People with pets need to lift hair and lint from clothes, sofas and car seats. Sticky sheets run out, and plain brushes must be picked clean by hand after every few strokes. We want a self-cleaning lint brush: held in one hand and rubbed to and fro, it gathers hair in both directions, clears its own working face as it is rubbed, and stores the hair inside until the user empties it. It needs no refills, battery or tool.

It is a cheap household article sold through many shops, about 200,000 a year. Price decides most purchases, so it must have few pieces and quick assembly. It lives indoors or in a car, hangs on a wall hook and gets dropped now and then.

A user may give it 100 strokes twice a week for three years. Pressure varies from a light touch on a jacket to a firm push on a sofa, and may fall on one edge of the face. Short strokes matter on sleeves and sofa arms.

| Item | Target or limit |
|---|---|
| Length, width, depth | at most 260 x 80 x 55 mm |
| Mass, empty | at most 140 g |
| Gathering face, across the stroke | at least 70 mm long |
| Hand pressure | works from 5 to 15 N |
| Drag from the fabric | up to 15 N |
| Stroke that cleans the whole face | at most 30 mm |
| Life | 30,000 strokes |
| Hair store | at least 50 cm³ |
| Opening for emptying | at least 20 mm wide for a finger |
| Finger force to open it | 3 to 15 N |
| Grip | at least 100 mm long, 20 to 35 mm thick |
| Wall hook | up to 8 mm thick |

**Design reasoning**

**What the strokes ask for**

Slanted pile picks up hair when it slides tips first and gives it up when rubbed the other way. One fixed patch therefore gathers in one direction only, and something must rub it backwards to clean it. The fabric's drag is the only power available.

The worst load is a firm push on one edge: 15 N of pressure and 15 N of drag on one side of the face. The other hard case is the light touch. At 5 N, shared over the face, there is very little drag to drive anything.

**Two rollers that clean each other**

A fixed pad with a separate cleaning sleeve is the cheapest layout, but the user has to stop and clean it. Two rocking rollers with a fixed stripper bar between them also fit: a bar about 6 mm thick brings the width to some 75 mm. But nothing carries hair off a fixed bar, so it clogs at the mouth of the store.

I use two rollers side by side, each with a fine pad and a coarse stripper. At rest the pads face the fabric and the strippers face each other. A stroke drags one roller outward against its stop, so its pad gathers. The same stroke turns the other roller inward, and its pad passes the resting roller's stripper. On the way back that stripper combs the pad clean. When the stripper's own roller turns in, it carries the hair into the chamber behind.

The axes are 28.5 mm apart and the piles reach 14.5 mm from each axis, so they overlap by 0.5 mm. Bearing play can reduce that to 0.3 mm.

**How far a roller must turn**

The nip lies 90° from the front, and the overlap reaches about 10.6° to either side of it. A pad of 80° is wiped to its end after 90 + 80 − 10.6 ≈ 159°, so the swing is 160°. With the bearing play taken up, the last 2° or so may be missed. The swing takes 14.5 mm x 2.79 rad = 40.5 mm of stroke, which misses the 30 mm target.

A 30 mm stroke turns this roller 118° and cleans only 39° of the pad. Without slip, a roller of 10.7 mm radius would meet the target, but its pad would be a quarter narrower and the same spring would need a third more drag. Rollers grown to the 80 mm width limit would need 48 mm of stroke. At 14.5 mm the target is missed, so the rollers must shrink below 10.7 mm radius: 10.7 mm x 2.79 rad = 29.9 mm leaves next to nothing for slip, which must be measured on cloth to set the radius. The model that follows still has the large rollers and their stiff springs, and it can't be released until both are changed and the housing holds the axes closer together and further forward.

**Turning in, and coming back**

The pad drives its roller for the first 95° or so. After that only the smooth back faces the fabric, so each end of the back has a tread of five round teeth, as high as the pile.

Without a spring, pile drag at the nip could pull the resting stripper away. I take that drag as 0.3 N, or 0.3 x 14.5 = 4.4 N mm. A torsion spring of 0.5 mm stainless 301 wire gives 0.051 N mm per degree. Wound up by 100° at rest it holds 5.1 N mm, and after 160° more it gives 13.2 N mm. It sits beyond the chamber's end wall, away from the hair.

**Rollers: hollow, and one moulding for both sides**

Two solid ABS rollers would weigh about 104 g, most of the mass limit. Each is therefore a hollow core, open on a flat side, with a glued back that closes it to a smooth drum. An open core would carry hair around with it and leave nothing for the housing to seal against. Turned end for end, the left roller is the right one, and the same spring fits both.

A lug on each end stops the roller flat against the front shell. With 15 N of drag, 218 N mm at a mean lever of 8.3 mm puts 26 N on 28 mm² of lug face, or 0.9 MPa.

**Housing, chamber and grip**

A bridge handle over the back would leave no finger room within 55 mm of depth, so the handle runs in line with the head. It is set back from the working plane by 14 mm near the butt and 23 mm near the forefinger. The little finger may brush the fabric.

Front and rear shells are black ABS with 2.2 mm walls. Their end walls carry open half-round bearings with 0.2 mm of play. A lip on each side of the front shell stands 0.48 mm from the rollers' smooth backs. That holds back matted hair without braking the rollers, though a single loose hair can pass.

The chamber is about 1,030 mm² in section and 88.6 mm long, or 91 cm³. The door's pockets leave more than 80 cm³.

**A door that needs no pin**

Emptying through the rollers would mean picking at the pile, so the back has a 34 x 74 mm door. Two springy arms with pegs make its hinge, and a springy bar with a 0.6 mm barb makes its catch. About 4 N on the middle of the tab frees the barb, and the same finger lifts the door by the tab's lip.

**Processes at 200,000 a year**

Steel moulds pay at this volume, and slides would add cost.

- **Shells, door, rollers and backs** are injection moulded in two-plate moulds. Bearings, ribs, slots and sockets all lie along the pull. Pegs, lugs and shafts lie on the partings.
- **Pads and strippers** are slanted pile fabric, fine polyester and coarse nylon. They are cut on steel-rule dies, curved and glued.
- **Springs** are coiled from wire.
- **Screws** are the only part bought finished: four 2.2 x 9.5 mm tapping screws, in wells in the back. Snap hooks between the shells would save them, but would need lifters in the moulds.

**Assembly**

1. Glue back, pad and stripper to each roller, checking the lean of both piles. Push on the spring.
2. Snap the door into the rear shell.
3. Lay in the rollers, one turned end for end, with each spring's leg on its rib. Wind each inward by 100° and hold it.
4. Fit the front shell and drive the screws.

Step 3 needs a fixture, since nothing holds the wound rollers until the front shell is on.

**Check against the brief**

| Target | Verdict |
|---|---|
| Size | Met: 230 x 69 x about 49 mm, over the pads |
| Mass | Met: 121 g |
| Gathering face | Met: 80 mm |
| Pressure 5 to 15 N | Missed at the light end by calculation. At 5 N each pad has 2.5 N; with friction of 0.4 that gives 1.0 N. Late in the pad's run the spring takes 0.7 N and the nip 0.3 N, with nothing left for the bearings. I expect full turning from 6 to 7 N. The springs need thinner wire, wound further at rest: on the smaller rollers they may take at most (1.0 − 0.3) N x 10.7 mm = 7.5 N mm at full swing, less the bearings' share, to be tested at 5 N |
| Drag 15 N | Met at the stops: 0.9 MPa, or 1.9 MPa if one lug takes it all, where ABS yields at about 40 MPa. The glue under the cloth is to be tested |
| Stroke 30 mm | Missed: 40.5 mm |
| Life | To be tested: the wire reaches about 1,130 MPa in the coil and 1,320 MPa in the tang's 1 mm bend at the end of each full swing, perhaps more once it is thinner and wound further, and ABS runs on ABS. The new spring's stress, bend included, must be worked out against the wire's fatigue limit before release |
| Hair store | Met: over 80 cm³. Whether the strippers let go of their hair there is to be tested; nothing in the chamber scrapes them, and if they hold it a comb must be added |
| Opening | Met: 24 mm at the narrowest, beside the hinge pockets |
| Opening force | Not shown: about 4 N at the tab's middle, 14 mm from the bar's root, but only 2.5 to 3 N at its outer end, 19 mm out. The bar must be made stiffer and the force then measured |
| Grip | Met: about 110 mm long, 22 to 31 mm thick |
| Hook | Met for a straight peg: 9 mm hole. It is about 25 mm deep, so a curved hook 8 mm thick can't pass; the hole must be widened or the butt thinned there |
| Drops | To be tested |
| Heat in a car | Not shown: the springs load the ABS even at rest. Its creep must be worked out for a parked car in the sun, and a glue chosen that stands that heat |
| Low cost | Not costed. Seventeen pieces and six glued joints are many for a cheap brush. They must be costed before moulds are ordered, and the buyer asked whether a brush that cleans itself may cost that much |

**Weak spots I accept**

- A roller let back slowly may stop up to 25° short of rest. Its stripper still covers the nip there. Softer springs may leave it further short, so the return must be tried with them too.
- Pile firmness sets the nip's drag, so overlap and spring preload must be tried with the real cloth.
- Nothing keys the pad's lean; a reversed pad is caught only by checking.
- The stripper's cut edges lie bare in their recess.
- The rear shell's end walls may leave faint sink lines, and the mould steel between the deep head wells and the spring ribs is slender.

design.py (build123d, millimetres) builds the pieces and their assembly, and ends with product, the parts list, where each made piece names the folder of its shop programs. Its other words: bodies: what moves as one, the first standing still; joins: how the copies of a body hold; joints: a tree, each at 0 in the pose drawn; after: joints that move first; holds_by: the pair that keeps a setting, or hand, or load; stops: copies that meet at the end of a range; springs: their two ends; order: each copy with the way it comes from, and how far; show: about six seconds of the product at work; stands: false if it is held, hung or bolted down; limbs: a latch, tab or flap that bends as part of its piece; yearly: how many are made in a year; spec: the ratings, loads, sizes and flows of such a product; turn: leaves its place by turning.

FILE: design.py
"""Self-cleaning lint brush: strokes to and fro rock two rollers against their springs, and each one's stripper wipes the other's pad."""
from functools import cache
from math import asin, cos, degrees, radians, sin, tan

from build123d import *


# Housing: held upright, butt down, with the working face toward -y
LENGTH = 230
HEAD_HALF, HEAD_FRONT, HEAD_BACK = 34.5, -19.5, 27  # from the head's seam
HEAD_Z = (128, 222.5)  # its straight part
FRONT_FULLNESS = 2.15  # 2 is an ellipse
EDGE_R, SHOULDER_ARC, CROWN_ARC, BUTT_ARC = 6, 76, 80, 82
# Sections: z, half width, front, back, fullness of the back, the wall's lean
HANDLE = [(6.5, 14, -6.5, 18, 2.5, 0), (18, 14.7, -7.2, 19.8, 2.5, 0), (34, 15.3, -6.9, 22.8, 2.5, 0), (51, 15.5, -5.7, 25.5, 2.5, 0),
          (71, 15, -3, 27.2, 2.5, 0), (91, 14.2, 1.5, 27.7, 2.5, 0), (102, 13.5, 4.2, 27.6, 2.5, 0), (109, 13.3, 4.8, 27.4, 2.5, 0)]
NECK = [(113.8, 14, 3.8, 27.2, 2.4, 17), (117.6, 15.8, 1.2, 27.1, 2.2, 38), (120.2, 19, -2.5, HEAD_BACK, 2, 66)]
SEAM_Y, SEAM_Z = (7.3, 15.3), (12, 116)  # along the handle the seam rises in an S from butt to neck
SEAM_STEP = (19, 30)  # between these x it crosses the shoulder to the head's level
GROOVE = 0.4  # the seam shows as a fine square groove
WINDOW_Z, WINDOW_L, WINDOW_Y, WINDOW_R, WINDOW_EDGE = 176.25, 86.5, -7.5, 1, 0.5
HANG_D, HANG_Z, HANG_SINK = 9, 10.5, (-5.2, 16.9)
PIVOT_X, PIVOT_Y = 14.25, -7  # the rollers' axes
WALL, END_WALL_T, RIB_T, HANG_WALL = 2.2, 1.6, 1.2, 1.3
DRAFT, RIB_DRAFT = 1, 0.6
LIP_T, LIP_H, LIP_PLAY = 0.9, 1.5, 0.2
THROAT_HALF, THROAT_L = 30.6, 2  # the window's opening behind its edge
RIB_PLAY = 0.4  # between the rear shell's ribs and the front shell's wall
SCREW_D, SCREW_L, SCREW_HEAD_D, SCREW_HEAD_H = 2.2, 9.5, 4.2, 1.8  # pan-head tapping screw ST2.2
BOSS_D, PILOT_D, PILOT_L, CLEAR_D, WELL_D, WELL_WALL, WELL_FLOOR = 4.8, 1.75, 10, 2.5, 4.6, 1.1, 2.2
SCREWS = [(5.3, 36), (11.1, 80), (PIVOT_Y, 127.5), (PIVOT_Y, 223.3)]  # y and z where the bosses meet

# Two rollers side by side; their coarse strippers meet in the middle. Angles run from the front toward the middle
ROLLER_Z, ROLLER_L, RIM_R, RIM_EDGE, PILE_R = 175.3, 84, 13.7, 0.6, 14.5  # the piles overlap by 0.5, or 0.3 with the bearings' play taken up
CLOTH_L, CLOTH_PLAY = 80, 0.15
PAD_ARC = (-80, 0)  # it ends outside the chamber at the stripper's reach, a little short of the frame
PAD_T, PAD_CORNER = 1.5, 2
FOLD_R, TUCK_L = 1.5, 2.5  # the pad's front end folds down into a slot
STRIPPER_T, STRIPPER_ARC, STRIPPER_CUT = 2, (21, 95), (3.2, 6)  # its rear edge swings to just short of the wiper lip
CHORD_Y, HOLLOW_R, HOLLOW_Y, HOLLOW_BLEND, ROLLER_END_T = 5, 10.3, -0.5, 1, 3  # the hollow side
BACK_T, SPIGOT_H, SPIGOT_PLAY = 2.6, 2, 0.1  # the back that closes it
TREAD_ARC, TREAD_W, TEETH, TOOTH_R = (-155, -115), 2.5, 5, 0.6  # round teeth on both ends of the back, as high as the pile
HUB_D = 7  # it shows in the gap above each roller
SHAFT_D, SHAFT_L, BEARING_PLAY, END_PLAY = 5, 4.5, 0.2, 0.3
SWING = 160  # the fabric turns a roller in by its pad and then by its treads, until all the pad has met the other's stripper
LUG_R, LUG_H, LUG_PLAY, SHELF_T = 13, 1.8, 0.5, 2  # a lug on each end lands flat on the front shell, both ways
WIPER_PLAY = 0.4  # the roller runs free of the lip, wherever it lies in its bearings
WIPER_X = PIVOT_X + RIM_R + WIPER_PLAY  # a lip behind the axis closes on each roller's smooth back
NOTCH_X = PIVOT_X + PILE_R + WIPER_PLAY  # its ends stand back for the treads
TREAD_Z = ROLLER_L / 2 - RIM_EDGE - TREAD_W / 2
CHAMBER_L = ROLLER_L + 2 * (LUG_H + LUG_PLAY)
FOLD_Y = PILE_R - PAD_T - FOLD_R

# A torsion spring beyond one end wall returns each roller: 5 N mm at rest, 13 at the inner stop
WIRE_D, COIL_R, COIL_PITCH, COIL_TURNS, PRELOAD = 0.5, 4, 0.55, 7.93, 100  # as fitted, wound up by so many degrees
LEG_L, TANG_L, TANG_R = 9.5, 5.6, 1
ARBOR_D, ARBOR_L, SLOT_W, SLOT_L = 6.4, 4.3, 1, 5  # on one stub shaft, slotted for the tang
SEAT_X, SEAT_H, SPRING_Z = 7, 8, 50.65  # a rib of the rear shell seats the leg, which lies so far from the roller's middle
TANG_BEND = 90 + degrees(asin(TANG_R / (COIL_R - TANG_R)))  # it turns the wire across the coil's axis

# Door
DOOR_Z, DOOR_L, DOOR_HALF, DOOR_T, DOOR_PLAY, DOOR_SWING = 176, 74, 17, 1.8, 0.25, 139.5
LEDGE_W, LEDGE_T = 2, 1.6
HINGE_X, HINGE_Y, HINGE_PLAY, PEG_D, PEG_L, PEG_RAMP = -27.5, 12.5, 0.2, 2.8, 1.2, 40
ARM_Z, ARM_L, ARM_T, ARM_R, ARM_LEAN, ARM_END = 29, 15, 1.6, 2.8, 38, -11  # two springy arms carry the pegs
CATCH_Z, CATCH_L, CATCH_T, CATCH_Y, CATCH_FOOT = 162, 25, 2.2, 18, 5  # a springy bar along the free edge: root, sizes, underside
CATCH_GAP, CATCH_SWING = 1.5, 3  # the panel ends its travel
BARB, BARB_W, BARB_Y, BARB_LAND, BARB_PLAY = 0.6, 5, 20.4, 0.5, 0.15
TAB_W, TAB_Y, TAB_LIP, TAB_LAND = 10, 26.4, 1.5, 0.7
BARB_Z = CATCH_Z + CATCH_L - BARB_LAND - BARB_W / 2

UP = (Align.CENTER, Align.CENTER, Align.MIN)
ENDS = (-1, 1)


def across(y, z=0, x=0):
    """A sketch plane square to the moulds' pull, with x and z as its axes; it extrudes toward the front."""
    return Plane((x, y, z), x_dir=(1, 0, 0), z_dir=(0, -1, 0))


def flared(width, height):
    """Corners of an opening that is so wide at its foot and has draft on both sides."""
    top = width / 2 + height * tan(radians(DRAFT))
    return (-width / 2, 0), (width / 2, 0), (top, height), (-top, height)


def seam_y(x, z):
    """Where the two shells meet."""
    rise = min(max((z - SEAM_Z[0]) / (SEAM_Z[1] - SEAM_Z[0]), 0), 1)
    step = min(max((SEAM_STEP[1] - x) / (SEAM_STEP[1] - SEAM_STEP[0]), 0), 1)
    return step * (SEAM_Y[0] + (SEAM_Y[1] - SEAM_Y[0]) * sin(radians(90 * rise)) ** 2) if z < HEAD_Z[0] else 0


def section(row, inset=0, size=1):
    """One section of the housing, so far under the skin: two half ovals, widest at the seam."""
    z, half, front, back, fullness, lean = row
    side = inset * cos(radians(lean))
    half, front, mid = half - side, front + side, seam_y(half - side, z)
    back -= inset if HANDLE[0][0] <= z <= HEAD_Z[1] else side
    points, step = [], 18
    for angle in range(90, 271, step):
        c, s = cos(radians(angle)), sin(radians(angle))
        n, depth = (fullness, back - mid) if s > 0 else (FRONT_FULLNESS, mid - front)
        r = size * (abs(c) ** n + abs(s) ** n) ** (-1 / n)
        points.append((half * r * c, mid + depth * r * s, z + inset * sin(radians(lean))))
    pace = size * half * radians(step)
    left = Edge.make_spline(points, [(-pace, 0, 0), (pace, 0, 0)], parameters=list(range(len(points))), scale=False)
    return Face(Wire([left, left.mirror(Plane.YZ)]))


def round_edge(row, arc, keep_back=False):
    """Sections of a round edge that leaves this row, downward for a positive arc."""
    z, half, front, back, fullness, _ = row
    leans = [arc * k / 4 for k in range(5)]
    steps = [(lean, EDGE_R * sin(radians(lean)), EDGE_R * (1 - cos(radians(lean)))) for lean in leans]
    return [(z - drop, half - draw, front + draw, back if keep_back else back - draw, fullness, lean) for lean, drop, draw in steps]


def head_row(z):
    return z, HEAD_HALF, HEAD_FRONT, HEAD_BACK, 2, 0


@cache
def housing(inset=0):
    """The solid form of head and handle, so far under the skin."""
    butt, top = round_edge(HANDLE[0], BUTT_ARC), round_edge(head_row(HEAD_Z[1]), -CROWN_ARC)
    shoulder = round_edge(head_row(HEAD_Z[0]), SHOULDER_ARC, keep_back=True)
    with BuildPart() as form:
        for rows in (butt, HANDLE, [HANDLE[-1], *NECK], [NECK[-1], shoulder[-1]], shoulder, [shoulder[0], top[0]], top):
            loft([section(row, inset) for row in rows])
        for rim, z in ((butt[-1], 0), (top[-1], LENGTH)):  # a low crown gives each end its draft
            loft([section(rim, inset), *[section((z + (rim[0] - z) * size**2, *rim[1:]), inset, size) for size in (0.55, 0.06)]])
    return form.part


@cache
def ahead(shift=0):
    """All that lies in front of the seam, moved back by shift."""
    (butt, neck), (inner, outer), top = SEAM_Y, SEAM_STEP, HEAD_Z[0] - 2
    with BuildPart() as zone:
        with BuildSketch(Plane.YZ):
            with BuildLine():
                lower = TangentArc((butt, SEAM_Z[0]), (sum(SEAM_Y) / 2, sum(SEAM_Z) / 2), tangent=(0, 1))
                upper = TangentArc(lower @ 1, (neck, SEAM_Z[1]), tangent=lower % 1)
                Polyline(upper @ 1, (neck, top), (-1, top + 1), (-1, -40), (butt, -40), lower @ 0)
            make_face()
        extrude(amount=40, both=True)
        with BuildSketch(Plane.XY.offset(-40)):
            Polygon((-outer, 0), (outer, 0), (2 * inner - outer, 2 * neck), (outer - 2 * inner, 2 * neck), align=None)
        extrude(amount=LENGTH, mode=Mode.INTERSECT)
        with Locations((0, 0, LENGTH / 2)):
            Box(160, 70, LENGTH + 80, align=(Align.CENTER, Align.MAX, Align.CENTER))
    return Pos(Y=shift) * zone.part


@cache
def hanging_hole(wall=0):
    """It widens from the lip toward both faces."""
    with BuildPart() as hole:
        with BuildSketch(across(SEAM_Y[0] - LIP_H - LIP_PLAY / 2, HANG_Z)):
            Circle(HANG_D / 2 + wall)
        extrude(amount=20, both=True, taper=-DRAFT)
    return hole.part


@cache
def pierced_housing():
    """What both shells are cut from."""
    with BuildPart() as form:
        add(housing())
        add(hanging_hole(), mode=Mode.SUBTRACT)
        for y, way in zip(HANG_SINK, (1, -1)):  # both mouths are eased
            with BuildSketch(across(y, HANG_Z)):
                Circle(HANG_D / 2)
            extrude(amount=3 * way, taper=-30, mode=Mode.SUBTRACT)
    return form.part


@cache
def window(grow=0):
    with BuildPart() as opening:
        with BuildSketch(Plane((0, WINDOW_Y + grow, WINDOW_Z), x_dir=(0, 0, 1), z_dir=(1, 0, 0))):
            Polygon(*flared(WINDOW_L + 2 * grow, 20), align=None)
        extrude(amount=40, both=True)
    return opening.part


@cache
def throat(grow=0):
    """From the window down to the wiper lips, and from its floor up to the shelf."""
    floor, shelf = WINDOW_Z - WINDOW_L / 2, ROLLER_Z + ROLLER_L / 2 + END_PLAY
    with BuildPart() as opening:
        with BuildSketch(Plane((0, WINDOW_Y + THROAT_L + grow, (floor + shelf) / 2), x_dir=(0, 0, 1), z_dir=(1, 0, 0))):
            Polygon(*flared(shelf - floor - 2 * THROAT_L * tan(radians(DRAFT)), 2 * THROAT_L), align=None)
        extrude(amount=THROAT_HALF + grow, both=True)
    return opening.part


@cache
def bearings(play=BEARING_PLAY):
    with BuildPart() as bores:
        with Locations((-PIVOT_X, PIVOT_Y, ROLLER_Z), (PIVOT_X, PIVOT_Y, ROLLER_Z)):
            Cylinder((SHAFT_D + play) / 2, ROLLER_L + 2 * (SHAFT_L + END_PLAY))
            Cylinder((HUB_D + play) / 2, CHAMBER_L, arc_size=180, rotation=(0, 0, 180), align=(Align.CENTER, Align.MIN, Align.CENTER))
    return bores.part


def make_front_shell():
    with BuildPart() as room:
        add(housing(WALL))
        with BuildSketch(across(PIVOT_Y, WINDOW_Z)):  # end walls; the window trims their inner faces
            with Locations(*[(0, end * (WINDOW_L + END_WALL_T - 1) / 2) for end in ENDS]):
                Rectangle(80, END_WALL_T + 1)
        extrude(amount=20, taper=-DRAFT, mode=Mode.SUBTRACT)
        with BuildSketch(across(WINDOW_Y + THROAT_L + RIB_T, ROLLER_Z)):  # wiper lips
            with Locations(*[(end * HEAD_HALF, 0) for end in ENDS]):
                Rectangle(2 * (HEAD_HALF - NOTCH_X), CHAMBER_L - 2 * LIP_PLAY)
                Rectangle(2 * (HEAD_HALF - WIPER_X), 2 * (TREAD_Z - 2 * END_PLAY) - TREAD_W)
        extrude(amount=2 * THROAT_L, mode=Mode.SUBTRACT)
        with BuildSketch(*[across(y, z) for y, z in SCREWS]):  # screw bosses
            Circle(BOSS_D / 2)
        extrude(amount=12, taper=-RIB_DRAFT, mode=Mode.SUBTRACT)
        add(hanging_hole(HANG_WALL), mode=Mode.SUBTRACT)
    with BuildPart() as shell:
        add(pierced_housing())
        add(window(), mode=Mode.SUBTRACT)  # with round corners and an eased edge
        fillet(shell.edges().filter_by(Axis.X).sort_by(SortBy.LENGTH)[-2:], WINDOW_R)
        frame = shell.edges().filter_by(lambda edge: abs(edge.center().Z - WINDOW_Z) < WINDOW_L / 2 + WINDOW_EDGE and edge.center().Y < PIVOT_Y)
        fillet(frame.filter_by(Axis.X, reverse=True), WINDOW_EDGE)
        add(ahead(), mode=Mode.INTERSECT)
        add(housing(WALL - LIP_T - LIP_PLAY) - ahead(-LIP_H - LIP_PLAY), mode=Mode.SUBTRACT)  # rebate for the lip
        add(ahead(1) - ahead(-GROOVE) - housing(GROOVE), mode=Mode.SUBTRACT)  # the seam's groove
        add(room.part, mode=Mode.SUBTRACT)
        add(throat(), mode=Mode.SUBTRACT)
        with Locations((0, PIVOT_Y, ROLLER_Z + ROLLER_L / 2 + END_PLAY)):  # a shelf stops the upper lugs and sets the end play
            Box(NOTCH_X + THROAT_HALF, SHELF_T, LUG_H + LUG_PLAY, align=(Align.CENTER, Align.MAX, Align.MIN))
        add(bearings(), mode=Mode.SUBTRACT)
        with BuildSketch(*[across(y, z) for y, z in SCREWS]):  # pilot holes
            Circle(PILOT_D / 2)
        extrude(amount=PILOT_L, taper=RIB_DRAFT, mode=Mode.SUBTRACT)
    return shell.part


def head_section(inset):
    return Pos(Z=-DOOR_Z) * section(head_row(DOOR_Z), inset)


def on_edge(y, out=0):
    """A point on the door's drafted free edge, or so far outside it."""
    return DOOR_HALF + out + (y - CATCH_Y) * tan(radians(DRAFT)), y


@cache
def door_panel(depth, grow=0):
    """The head's back from an arc about the hinge to the free edge, and from above the skin to a depth under it."""
    with BuildPart() as patch:
        with BuildSketch(Plane.XY.offset(DOOR_Z)):
            Polygon((HINGE_X, HINGE_Y), on_edge(HINGE_Y, grow), on_edge(HEAD_BACK + 2, grow), (HINGE_X, HEAD_BACK + 2), align=None)
            add(head_section(-1), mode=Mode.INTERSECT)
            add(head_section(depth), mode=Mode.SUBTRACT)
            with Locations((HINGE_X, HINGE_Y)):
                Circle(ARM_L - grow, mode=Mode.SUBTRACT)
        extrude(amount=DOOR_L / 2 + grow, both=True)
    return patch.part


@cache
def hinge_arms(grow=0):
    """The door's two arms, up to above the skin; grown, their pockets, with room to swing over and to spring inward."""
    r, flex, top = ARM_R + grow, PEG_L - HINGE_PLAY if grow else 0, HEAD_BACK + 2
    with BuildPart() as arms:
        with BuildSketch(Plane.XY.offset(DOOR_Z)):
            with BuildLine():
                tip = CenterArc((HINGE_X, HINGE_Y), r, 180, 90 + ARM_LEAN)
                rib = PolarLine(tip @ 1, ARM_END + grow - (tip @ 1).X, ARM_LEAN, length_mode=LengthMode.HORIZONTAL)
                Polyline(rib @ 1, (ARM_END + grow + DOOR_PLAY, top), (HINGE_X - r, top), tip @ 0)
            make_face()
            if grow:
                with Locations((HINGE_X, HINGE_Y - r)):
                    Rectangle(3 * ARM_R, top - HINGE_Y + r, align=(Align.MAX, Align.MIN))
        extrude(amount=DOOR_L / 2, both=True)
        with BuildSketch(across(HINGE_Y - 2 * ARM_R, DOOR_Z)):
            with Locations(*[(0, end * (ARM_Z - (ARM_T + flex) / 2)) for end in ENDS]):
                Rectangle(80, ARM_T + flex + 2 * grow)
        extrude(amount=-top, taper=-RIB_DRAFT, mode=Mode.INTERSECT)
    return arms.part


@cache
def catch_bar(grow=0):
    """The catch's bar, up to above the skin; grown, its trough, with room to spring inward."""
    inner, top = DOOR_HALF - CATCH_T - (CATCH_GAP + RIB_T + grow if grow else 0), HEAD_BACK + 2
    with BuildPart() as bar:
        with BuildSketch(Plane.XY.offset(DOOR_Z)):
            Polygon((inner, HINGE_Y), on_edge(HINGE_Y, grow), on_edge(top, grow), (inner - DOOR_PLAY, top), align=None)
        extrude(amount=DOOR_L / 2, both=True)
        with BuildSketch(across(CATCH_Y - grow, CATCH_Z + (CATCH_L - CATCH_FOOT) / 2)):
            Rectangle(80, CATCH_L + CATCH_FOOT + 2 * grow)
        extrude(amount=-top, taper=-DRAFT, mode=Mode.INTERSECT)
    return bar.part


@cache
def door_sockets():
    """The pegs and the barb catch under the rear shell's skin, in notches that are open toward the front."""
    with BuildPart() as sockets:
        for end in ENDS:
            with BuildSketch(Plane.XY.offset(DOOR_Z + end * (ARM_Z + HINGE_PLAY / 2))):
                with Locations((HINGE_X, HINGE_Y)):
                    Circle((PEG_D + HINGE_PLAY) / 2)
                    Polygon(*flared(PEG_D + HINGE_PLAY, 2 * ARM_R), align=None, rotation=180)
            extrude(amount=PEG_L + RIB_T / 2, dir=(0, 0, end))
        with BuildSketch(across(BARB_Y + BARB_PLAY, BARB_Z, DOOR_HALF + DOOR_PLAY / 2)):
            Rectangle(2 * BARB + RIB_T / 2, BARB_W + 2 * BARB_LAND, align=(Align.MIN, Align.CENTER))
        extrude(amount=BARB_W, taper=-DRAFT)
    return sockets.part


@cache
def screw_wells(grow=0):
    with BuildPart() as wells:
        with BuildSketch(*[across(y + WELL_FLOOR, z) for y, z in SCREWS]):
            Circle(WELL_D / 2 + grow)
        extrude(amount=-34, taper=-RIB_DRAFT)
        with BuildSketch(*[across(y, z) for y, z in SCREWS]):
            Circle(CLEAR_D / 2 + grow)
        extrude(amount=-WELL_FLOOR)
    return wells.part


def make_rear_shell():
    with BuildPart() as room:
        add(housing(WALL))
        with BuildSketch(across(PIVOT_Y, ROLLER_Z)):  # end walls of the chamber
            with Locations(*[(0, end * (CHAMBER_L + END_WALL_T - LIP_PLAY) / 2) for end in ENDS]):
                Rectangle(80, END_WALL_T - LIP_PLAY)
        extrude(amount=-36, taper=-RIB_DRAFT, mode=Mode.SUBTRACT)
        with BuildSketch(*[across(y, z) for y, z in SCREWS]):  # walls of the screws' wells
            Circle(WELL_D / 2 + WELL_WALL)
        extrude(amount=-36, taper=-RIB_DRAFT, mode=Mode.SUBTRACT)
        with BuildSketch(across(*SCREWS[-1])):  # a web ties the top one to the crown
            Rectangle(RIB_T, 2 * WELL_D, align=(Align.CENTER, Align.MIN))
        extrude(amount=-36, taper=-RIB_DRAFT, mode=Mode.SUBTRACT)
        with BuildSketch(across(PIVOT_Y + COIL_R + WIRE_D / 2, ROLLER_Z)):  # seats for the springs' legs
            with Locations(*[(end * SEAT_X, end * (CHAMBER_L + END_WALL_T + SEAT_H) / 2) for end in ENDS]):
                Rectangle(RIB_T, SEAT_H)
        extrude(amount=-36, taper=-RIB_DRAFT, mode=Mode.SUBTRACT)
        add(hanging_hole(HANG_WALL) - ahead(-LIP_H), mode=Mode.SUBTRACT)
        add(door_panel(DOOR_T + LEDGE_T, DOOR_PLAY + RIB_T), mode=Mode.SUBTRACT)  # a ledge all round the door
        with BuildSketch(across(HEAD_BACK, DOOR_Z)):  # the way into the chamber
            RectangleRounded(2 * (DOOR_HALF - LEDGE_W), DOOR_L - 2 * LEDGE_W, LEDGE_W)
        extrude(amount=10)
        add([hinge_arms(HINGE_PLAY + RIB_T), catch_bar(DOOR_PLAY + RIB_T)], mode=Mode.SUBTRACT)  # walls that shut hinge and catch off from it
    with BuildPart() as front:
        add(ahead())
        add(housing(WALL - LIP_T) - ahead(-LIP_H), mode=Mode.SUBTRACT)  # the locating lip and the ribs reach past the seam
        add(housing(WALL + RIB_PLAY), mode=Mode.SUBTRACT)
    with BuildPart() as shell:
        add(pierced_housing())
        add(front.part, mode=Mode.SUBTRACT)
        add(room.part, mode=Mode.SUBTRACT)
        add([door_panel(DOOR_T, DOOR_PLAY), hinge_arms(HINGE_PLAY), catch_bar(DOOR_PLAY), door_sockets()], mode=Mode.SUBTRACT)
        add(screw_wells(), mode=Mode.SUBTRACT)
        add(bearings(), mode=Mode.SUBTRACT)
    return shell.part


@cache
def roller_hollow(grow=0):
    """Open on the roller's flat side."""
    r, slope = HOLLOW_R + grow, tan(radians(DRAFT))
    with BuildPart() as hollow:
        with BuildSketch(Plane((0, HOLLOW_Y, 0))):
            with BuildLine():
                arc = CenterArc((0, 0), r, 180 + DRAFT, 180 - 2 * DRAFT)
                Polyline(arc @ 1, arc @ 1 + (r * slope, r), arc @ 0 + (-r * slope, r), arc @ 0)
            make_face()
        extrude(amount=ROLLER_L / 2, both=True)
        with BuildSketch(across(r)):  # draft on the end walls
            Rectangle(40, ROLLER_L - 2 * (ROLLER_END_T - grow - r * slope))
        extrude(amount=30, taper=DRAFT, mode=Mode.INTERSECT)
        fillet(hollow.edges().filter_by(lambda edge: abs(edge.center().Z) > r and edge.center().Y < CHORD_Y), HOLLOW_BLEND + grow)
    return hollow.part

def pad_recess():
    """From a shoulder that shields the pad's rear edge to a slot through the wall for its front end."""
    with BuildPart() as recess:
        with BuildSketch(across(CLOTH_PLAY - (PILE_R - PAD_T) * cos(radians(PAD_ARC[0])), x=FOLD_R + PAD_T - CLOTH_PLAY)):
            RectangleRounded(24, CLOTH_L + 2 * CLOTH_PLAY, PAD_CORNER, align=(Align.MAX, Align.CENTER))
        extrude(amount=RIM_R + 1, taper=-DRAFT)
        with BuildSketch():
            with BuildLine():
                seat, fold = CenterArc((0, 0), PILE_R - PAD_T, 180, 90), CenterArc((0, -FOLD_Y), FOLD_R, 270, 90)
                Polyline(fold @ 1, (FOLD_R, 0), seat @ 0)
            make_face()
            Circle(FOLD_Y - TUCK_L)
        extrude(amount=ROLLER_L / 2, both=True, mode=Mode.SUBTRACT)
    return recess.part

@cache
def stripper_recess():
    """Its floor runs on straight behind the axis, so that it draws."""
    seat, rear = PILE_R - STRIPPER_T, CLOTH_PLAY - RIM_R * cos(radians(STRIPPER_ARC[1]))
    with BuildPart() as recess:
        with BuildSketch(across(rear, x=seat * sin(radians(STRIPPER_ARC[0])))):
            z, (cut_x, cut_z) = CLOTH_L / 2 + CLOTH_PLAY, STRIPPER_CUT
            Polygon((0, z - cut_z), (0, cut_z - z), (cut_x, -z), (RIM_R, -z), (RIM_R, z), (cut_x, z), align=None)
        extrude(amount=RIM_R + 1, taper=-DRAFT)
        Cylinder(seat, ROLLER_L, mode=Mode.SUBTRACT)
        Box(2 * seat, seat, ROLLER_L, align=(Align.CENTER, Align.MIN, Align.CENTER), mode=Mode.SUBTRACT)
    return recess.part


@cache
def drum():
    """What a roller and its back are cut from."""
    with BuildPart() as form:
        Cylinder(RIM_R, ROLLER_L + 0.1)
        fillet(form.edges().filter_by(GeomType.CIRCLE), RIM_EDGE)
        with BuildSketch(across(0)):  # draft on both ends
            Rectangle(40, ROLLER_L)
        extrude(amount=RIM_R + 1, both=True, taper=RIB_DRAFT, mode=Mode.INTERSECT)
    return form.part


def make_roller():
    """The left one; turned end for end it is the right one."""
    with BuildPart() as roller:
        with BuildSketch(Plane.XZ):  # stop lugs, which fill what the swing leaves of half a turn, and hubs
            Rectangle(LUG_R, ROLLER_L + 2 * LUG_H + 1, align=(Align.MIN, Align.CENTER))
        revolve(axis=Axis.Z, revolution_arc=180 - SWING)
        Cylinder(HUB_D / 2, ROLLER_L + 2 * LUG_H + 1)
        with BuildSketch(across(0)):
            Rectangle(40, ROLLER_L + 2 * LUG_H)
        extrude(amount=RIM_R, both=True, taper=RIB_DRAFT, mode=Mode.INTERSECT)
        add(drum())
        split(bisect_by=across(CHORD_Y))
        Cylinder(SHAFT_D / 2, ROLLER_L + 2 * SHAFT_L)
        with Locations((0, 0, -ROLLER_L / 2 - SHAFT_L - ARBOR_L)):  # the spring's arbor
            Cylinder(ARBOR_D / 2, ARBOR_L, align=UP)
            Box(SLOT_W, ARBOR_D, SLOT_L, align=UP, mode=Mode.SUBTRACT)
        add([pad_recess(), stripper_recess(), roller_hollow()], mode=Mode.SUBTRACT)
    return roller.part


def make_roller_back():
    """It closes the roller to a smooth drum that carries no hair out of the chamber."""
    width, length = 2 * (HOLLOW_R - SPIGOT_PLAY), ROLLER_L - 2 * (ROLLER_END_T + SPIGOT_PLAY)
    with BuildPart() as hollow:
        Cylinder(RIM_R - BACK_T, ROLLER_L)
        with BuildSketch(across(CHORD_Y - SPIGOT_H)):
            RectangleRounded(width - 2 * RIB_T, ROLLER_L - 2 * BACK_T, HOLLOW_BLEND)
        extrude(amount=-RIM_R, taper=DRAFT, mode=Mode.INTERSECT)
    with BuildPart() as back:
        add(drum())
        with BuildSketch(*[Plane.XY.offset(end * TREAD_Z) for end in ENDS]):  # treads; each tooth stands along the pull
            with PolarLocations(PILE_R - TOOTH_R, TEETH, TREAD_ARC[0] - 90, TREAD_ARC[1] - TREAD_ARC[0], rotate=False, endpoint=True):
                Circle(TOOTH_R)
                Rectangle(2 * TOOTH_R, BACK_T, align=(Align.CENTER, Align.MAX))
        extrude(amount=TREAD_W / 2, both=True)
        split(bisect_by=across(CHORD_Y), keep=Keep.BOTTOM)
        with BuildSketch(across(CHORD_Y)):  # the hollow leaves two lips of this spigot
            RectangleRounded(width, length, HOLLOW_BLEND / 2)
        extrude(amount=SPIGOT_H, taper=DRAFT)
        add(hollow.part, mode=Mode.SUBTRACT)
    return back.part


def cloth(thickness, arc):
    with BuildPart() as sheet:
        with BuildSketch(Plane.XZ.rotated((0, 0, arc[0] - 90))):
            with Locations((PILE_R - thickness / 2, 0)):
                Rectangle(thickness, CLOTH_L)
        revolve(axis=Axis.Z, revolution_arc=arc[1] - arc[0])
    return sheet.part


def fold_length(turn):
    """The pad narrows round its fold, which rounds its corners."""
    return CLOTH_L - 2 * PAD_CORNER * (1 - cos(radians(turn)))


def make_pad():
    """Fine pile, leaning toward the middle of the head. Its front end is folded and tucked in."""
    with BuildPart() as pad:
        for turn in range(0, 91, 15):
            c, s = cos(radians(turn)), sin(radians(turn))
            with BuildSketch(Plane((0, -FOLD_Y, 0), x_dir=(s, -c, 0), z_dir=(c, s, 0))):
                with Locations((FOLD_R + PAD_T / 2, 0)):
                    Rectangle(PAD_T, fold_length(turn))
        loft()
        with Locations((FOLD_R, -FOLD_Y)):
            Box(PAD_T, TUCK_L, fold_length(90), align=(Align.MIN, Align.MIN, Align.CENTER))
        add(cloth(PAD_T, PAD_ARC))
    return pad.part


def make_stripper():
    """Coarse pile, leaning toward the chamber."""
    with BuildPart() as stripper:
        add(cloth(STRIPPER_T, STRIPPER_ARC))
        front_edge = stripper.faces().filter_by(GeomType.PLANE).sort_by(Axis.Y)[0]
        chamfer(front_edge.edges().sort_by(SortBy.LENGTH)[:2], STRIPPER_CUT[1], STRIPPER_CUT[0], reference=front_edge)
    return stripper.part


def make_spring():
    """From the leg's tip through the coil to the tang. The roller's inward swing winds it tighter."""
    with BuildPart() as spring:
        with BuildLine() as wire:
            coil = Helix(COIL_PITCH, COIL_TURNS * COIL_PITCH, COIL_R)
            leg = Line((COIL_R, -LEG_L), coil @ 0)
            bend = JernArc(coil @ 1, (coil % 1).project_to_plane(Plane.XY), TANG_R, TANG_BEND)
            PolarLine(bend @ 1, TANG_L, direction=bend % 1)
        with BuildSketch(Plane(leg @ 0, z_dir=leg % 0)):
            Circle(WIRE_D / 2)
        sweep(path=wire.line)
    return spring.part


def make_door():
    with BuildPart() as peg:
        Cylinder(PEG_D / 2, 2 * PEG_L)
        with Locations(Rot(Z=-ARM_LEAN) * Location((0, -PEG_D / 2, HINGE_PLAY / 2), (PEG_RAMP, 0, 0))):  # a ramp leads it in while the door stands open
            Box(2 * PEG_D, 2 * PEG_D, PEG_D, align=UP, mode=Mode.SUBTRACT)
    upper_peg = Pos(HINGE_X, HINGE_Y, DOOR_Z + ARM_Z) * peg.part
    with BuildPart() as door:
        add(door_panel(DOOR_T))
        with Locations((DOOR_HALF - CATCH_T - CATCH_GAP, 0, CATCH_Z)):  # a notch frees the catch
            Box(10, 2 * HEAD_BACK, CATCH_L + RIB_T, align=Align.MIN, mode=Mode.SUBTRACT)
        add([hinge_arms(), catch_bar()])
        with BuildSketch(Plane.XY.offset(DOOR_Z)):  # all flush with the head's back
            add(head_section(0))
        extrude(amount=DOOR_L, both=True, mode=Mode.INTERSECT)
        add([upper_peg, upper_peg.mirror(Plane.XY.offset(DOOR_Z))])
        with BuildSketch(Plane.XY.offset(BARB_Z)):  # barb
            tip = DOOR_PLAY + BARB
            Polygon(on_edge(BARB_Y, -BARB), on_edge(CATCH_Y), on_edge(BARB_Y - BARB_LAND, tip), on_edge(BARB_Y, tip), align=None)
        extrude(amount=BARB_W / 2, both=True)
        with BuildSketch(Plane.XY.offset(DOOR_Z)):  # a tab with a lip, so that the finger which frees the barb lifts the door
            Polygon(on_edge(BARB_Y, BARB_LAND / 2 - CATCH_T), on_edge(BARB_Y), on_edge(TAB_Y - TAB_LAND - TAB_LIP),
                    on_edge(TAB_Y - TAB_LAND, TAB_LIP), on_edge(TAB_Y, TAB_LIP), on_edge(TAB_Y, BARB_LAND - CATCH_T), align=None)
        extrude(amount=TAB_W / 2, both=True)
    return door.part


def make_screw():
    with BuildPart() as screw:
        Cylinder(SCREW_HEAD_D / 2, SCREW_HEAD_H, align=UP)
        fillet(screw.edges().sort_by(Axis.Z)[-1], 0.8)
        with Locations((0, 0, -SCREW_L)):
            Cylinder(SCREW_D / 2, SCREW_L, align=UP)
        chamfer(screw.edges().sort_by(Axis.Z)[0], 0.8)
        with BuildSketch(Plane.XY.offset(SCREW_HEAD_H)):  # cross recess
            Rectangle(2, 0.5)
            Rectangle(0.5, 2)
        extrude(amount=-1.1, mode=Mode.SUBTRACT)
    return screw.part


LEFT, RIGHT = Location((-PIVOT_X, PIVOT_Y, ROLLER_Z)), Location((PIVOT_X, PIVOT_Y, ROLLER_Z), (0, 180, 0))
ON_ARBOR = Location((0, 0, -SPRING_Z), (0, 0, 90))

if __name__ == "__main__":
    roller, back, pad, stripper, screw = make_roller(), make_roller_back(), make_pad(), make_stripper(), make_screw()
    spring = make_spring()
    assembly = Compound(children=[
        Location() * make_rear_shell(),  # Rear shell-1
        Location() * make_front_shell(),  # Front shell-1
        Location() * make_door(),  # Door-1
        LEFT * roller,  # Roller-1
        RIGHT * roller,  # Roller-2
        LEFT * back,  # Roller back-1
        RIGHT * back,  # Roller back-2
        LEFT * pad,  # Pad-1
        RIGHT * pad,  # Pad-2
        LEFT * stripper,  # Stripper-1
        RIGHT * stripper,  # Stripper-2
        LEFT * ON_ARBOR * spring,  # Spring-1
        RIGHT * ON_ARBOR * spring,  # Spring-2
        *[Location((0, y + WELL_FLOOR, z), (-90, 0, 0)) * screw for y, z in SCREWS],  # Screw
    ])

ROLLERS = [(1, "left", 1), (2, "right", -1)]  # copy, joint, and its way of turning about z

product = {
    "name": "Self-cleaning lint brush",
    "yearly": 200000,
    "pieces": {
        "Front shell": {"folder": "front_shell", "material": "ABS", "finish": "#2b2b2e plastic"},
        "Rear shell": {"folder": "rear_shell", "material": "ABS", "finish": "#2b2b2e plastic"},
        "Door": {"folder": "door", "material": "ABS", "finish": "#2b2b2e plastic"},
        "Roller": {"folder": "roller", "material": "ABS", "finish": "#2b2b2e plastic"},
        "Roller back": {"folder": "roller_back", "material": "ABS", "finish": "#2b2b2e plastic"},
        "Pad": {"folder": "pad", "material": "fabric", "finish": "#c8101e fabric"},
        "Stripper": {"folder": "stripper", "material": "fabric", "finish": "#c43542 fabric"},
        "Spring": {"folder": "spring", "material": "stainless spring steel 301", "finish": "stainless steel"},
        "Screw": {"bought": f"TAPPING {SCREW_D}x{SCREW_L}"}},
    "bodies": {"housing": ["Rear shell-1", "Front shell-1"], "door": ["Door-1"],
               **{f"{side} roller": [f"Roller-{n}", f"Roller back-{n}", f"Pad-{n}", f"Stripper-{n}"] for n, side, _ in ROLLERS}},
    "joins": [*[[f"{piece}-{n}", f"Roller-{n}", "glue"] for piece in ("Roller back", "Pad", "Stripper") for n in (1, 2)],
              ["Door-1", "Rear shell-1", "snap"]],  # the door's pegs
    # On each stroke the fabric's drag turns one roller in, while the other's spring turns it back out and keeps it there
    "joints": [*[{"name": side, "type": "hinge", "on": "housing", "moves": f"{side} roller", "at": [-end * PIVOT_X, PIVOT_Y, ROLLER_Z],
                  "axis": [0, 0, end], "range": [0, SWING]} for _, side, end in ROLLERS],
               # The barb holds the door when shut; open, it is a free flap
               {"name": "door", "type": "hinge", "on": "housing", "moves": "door", "at": [HINGE_X, HINGE_Y, DOOR_Z], "axis": [0, 0, 1],
                "range": [0, DOOR_SWING], "after": {"catch": CATCH_SWING}, "holds_by": ["Door-1", "Rear shell-1"]}],
    "limbs": [{"name": "catch", "of": "Door-1", "at": [DOOR_HALF - CATCH_T / 2, BARB_Y, CATCH_Z], "axis": [0, -1, 0], "range": [0, CATCH_SWING],
               "box": [[DOOR_HALF - CATCH_T - CATCH_GAP / 2, CATCH_Y - 1, CATCH_Z], [DOOR_HALF + 2 * TAB_LIP, HEAD_BACK, CATCH_Z + CATCH_L + RIB_T / 2]]}],
    "stops": [*[{"joint": side, "at": at, "between": [f"Roller-{n}", "Front shell-1"]} for n, side, _ in ROLLERS for at in (0, SWING)],
              *[{"joint": "door", "at": at, "between": ["Door-1", "Rear shell-1"]} for at in (0, DOOR_SWING)]],
    "springs": [{"copy": f"Spring-{n}", "from": ["housing", [end * (LEG_L - PIVOT_X), PIVOT_Y + COIL_R, ROLLER_Z - end * SPRING_Z]],
                 "to": [f"{side} roller", [-end * PIVOT_X, PIVOT_Y - TANG_L / 2, ROLLER_Z - end * (SPRING_Z - COIL_TURNS * COIL_PITCH)]]}
                for n, side, end in ROLLERS],
    "order": [*[{"group": f"{side} roller", "steps": [{"put": [f"Roller-{n}"]},
                                                      {"put": [f"Roller back-{n}"], "from": [0, 1, 0], "travel": 15},
                                                      {"put": [f"Pad-{n}"], "from": [0, -1, 0], "travel": 20},
                                                      {"put": [f"Stripper-{n}"], "from": [end, -0.5, 0], "travel": 30},
                                                      {"put": [f"Spring-{n}"], "from": [0, 0, -end], "travel": 10}]} for n, side, end in ROLLERS],
              {"put": ["Rear shell-1"]},
              {"put": ["Door-1"], "turn": {"at": [HINGE_X, HINGE_Y, DOOR_Z], "axis": [0, 0, 1], "angle": 90}, "from": [-0.8, 0.6, 0], "travel": 15},
              *[{"put": [f"@{side} roller"], "from": [0, -1, 0], "travel": 35} for _, side, _ in ROLLERS],
              {"put": ["Front shell-1"], "from": [0, -1, 0], "travel": 45},
              {"put": [f"Screw-{n + 1}" for n in range(len(SCREWS))], "from": [0, 1, 0], "travel": 45}],
    "show": [{"move": {"left": SWING}, "seconds": 0.7}, {"move": {"left": 0, "right": SWING}, "seconds": 0.8},
             {"move": {"left": SWING, "right": 0}, "seconds": 0.8}, {"move": {"left": 0}, "seconds": 0.6},
             {"move": {"catch": CATCH_SWING}, "seconds": 0.4}, {"move": {"door": 120}, "seconds": 1.2},
             {"move": {"door": 0}, "seconds": 1.2}, {"move": {"catch": 0}, "seconds": 0.3}],
    "stands": False,
    "spec": {"size": [2 * HEAD_HALF, None, LENGTH], "grams": 121,
             "loads": [{"on": f"Pad-{n}", "newtons": 15, "way": [0, 1, 0], "at": [-end * PIVOT_X, PIVOT_Y - PILE_R, ROLLER_Z]} for n, _, end in ROLLERS]
             + [{"joint": side, "newton_metres": 0.22} for _, side, _ in ROLLERS]},  # 15 N of drag at the pile
}
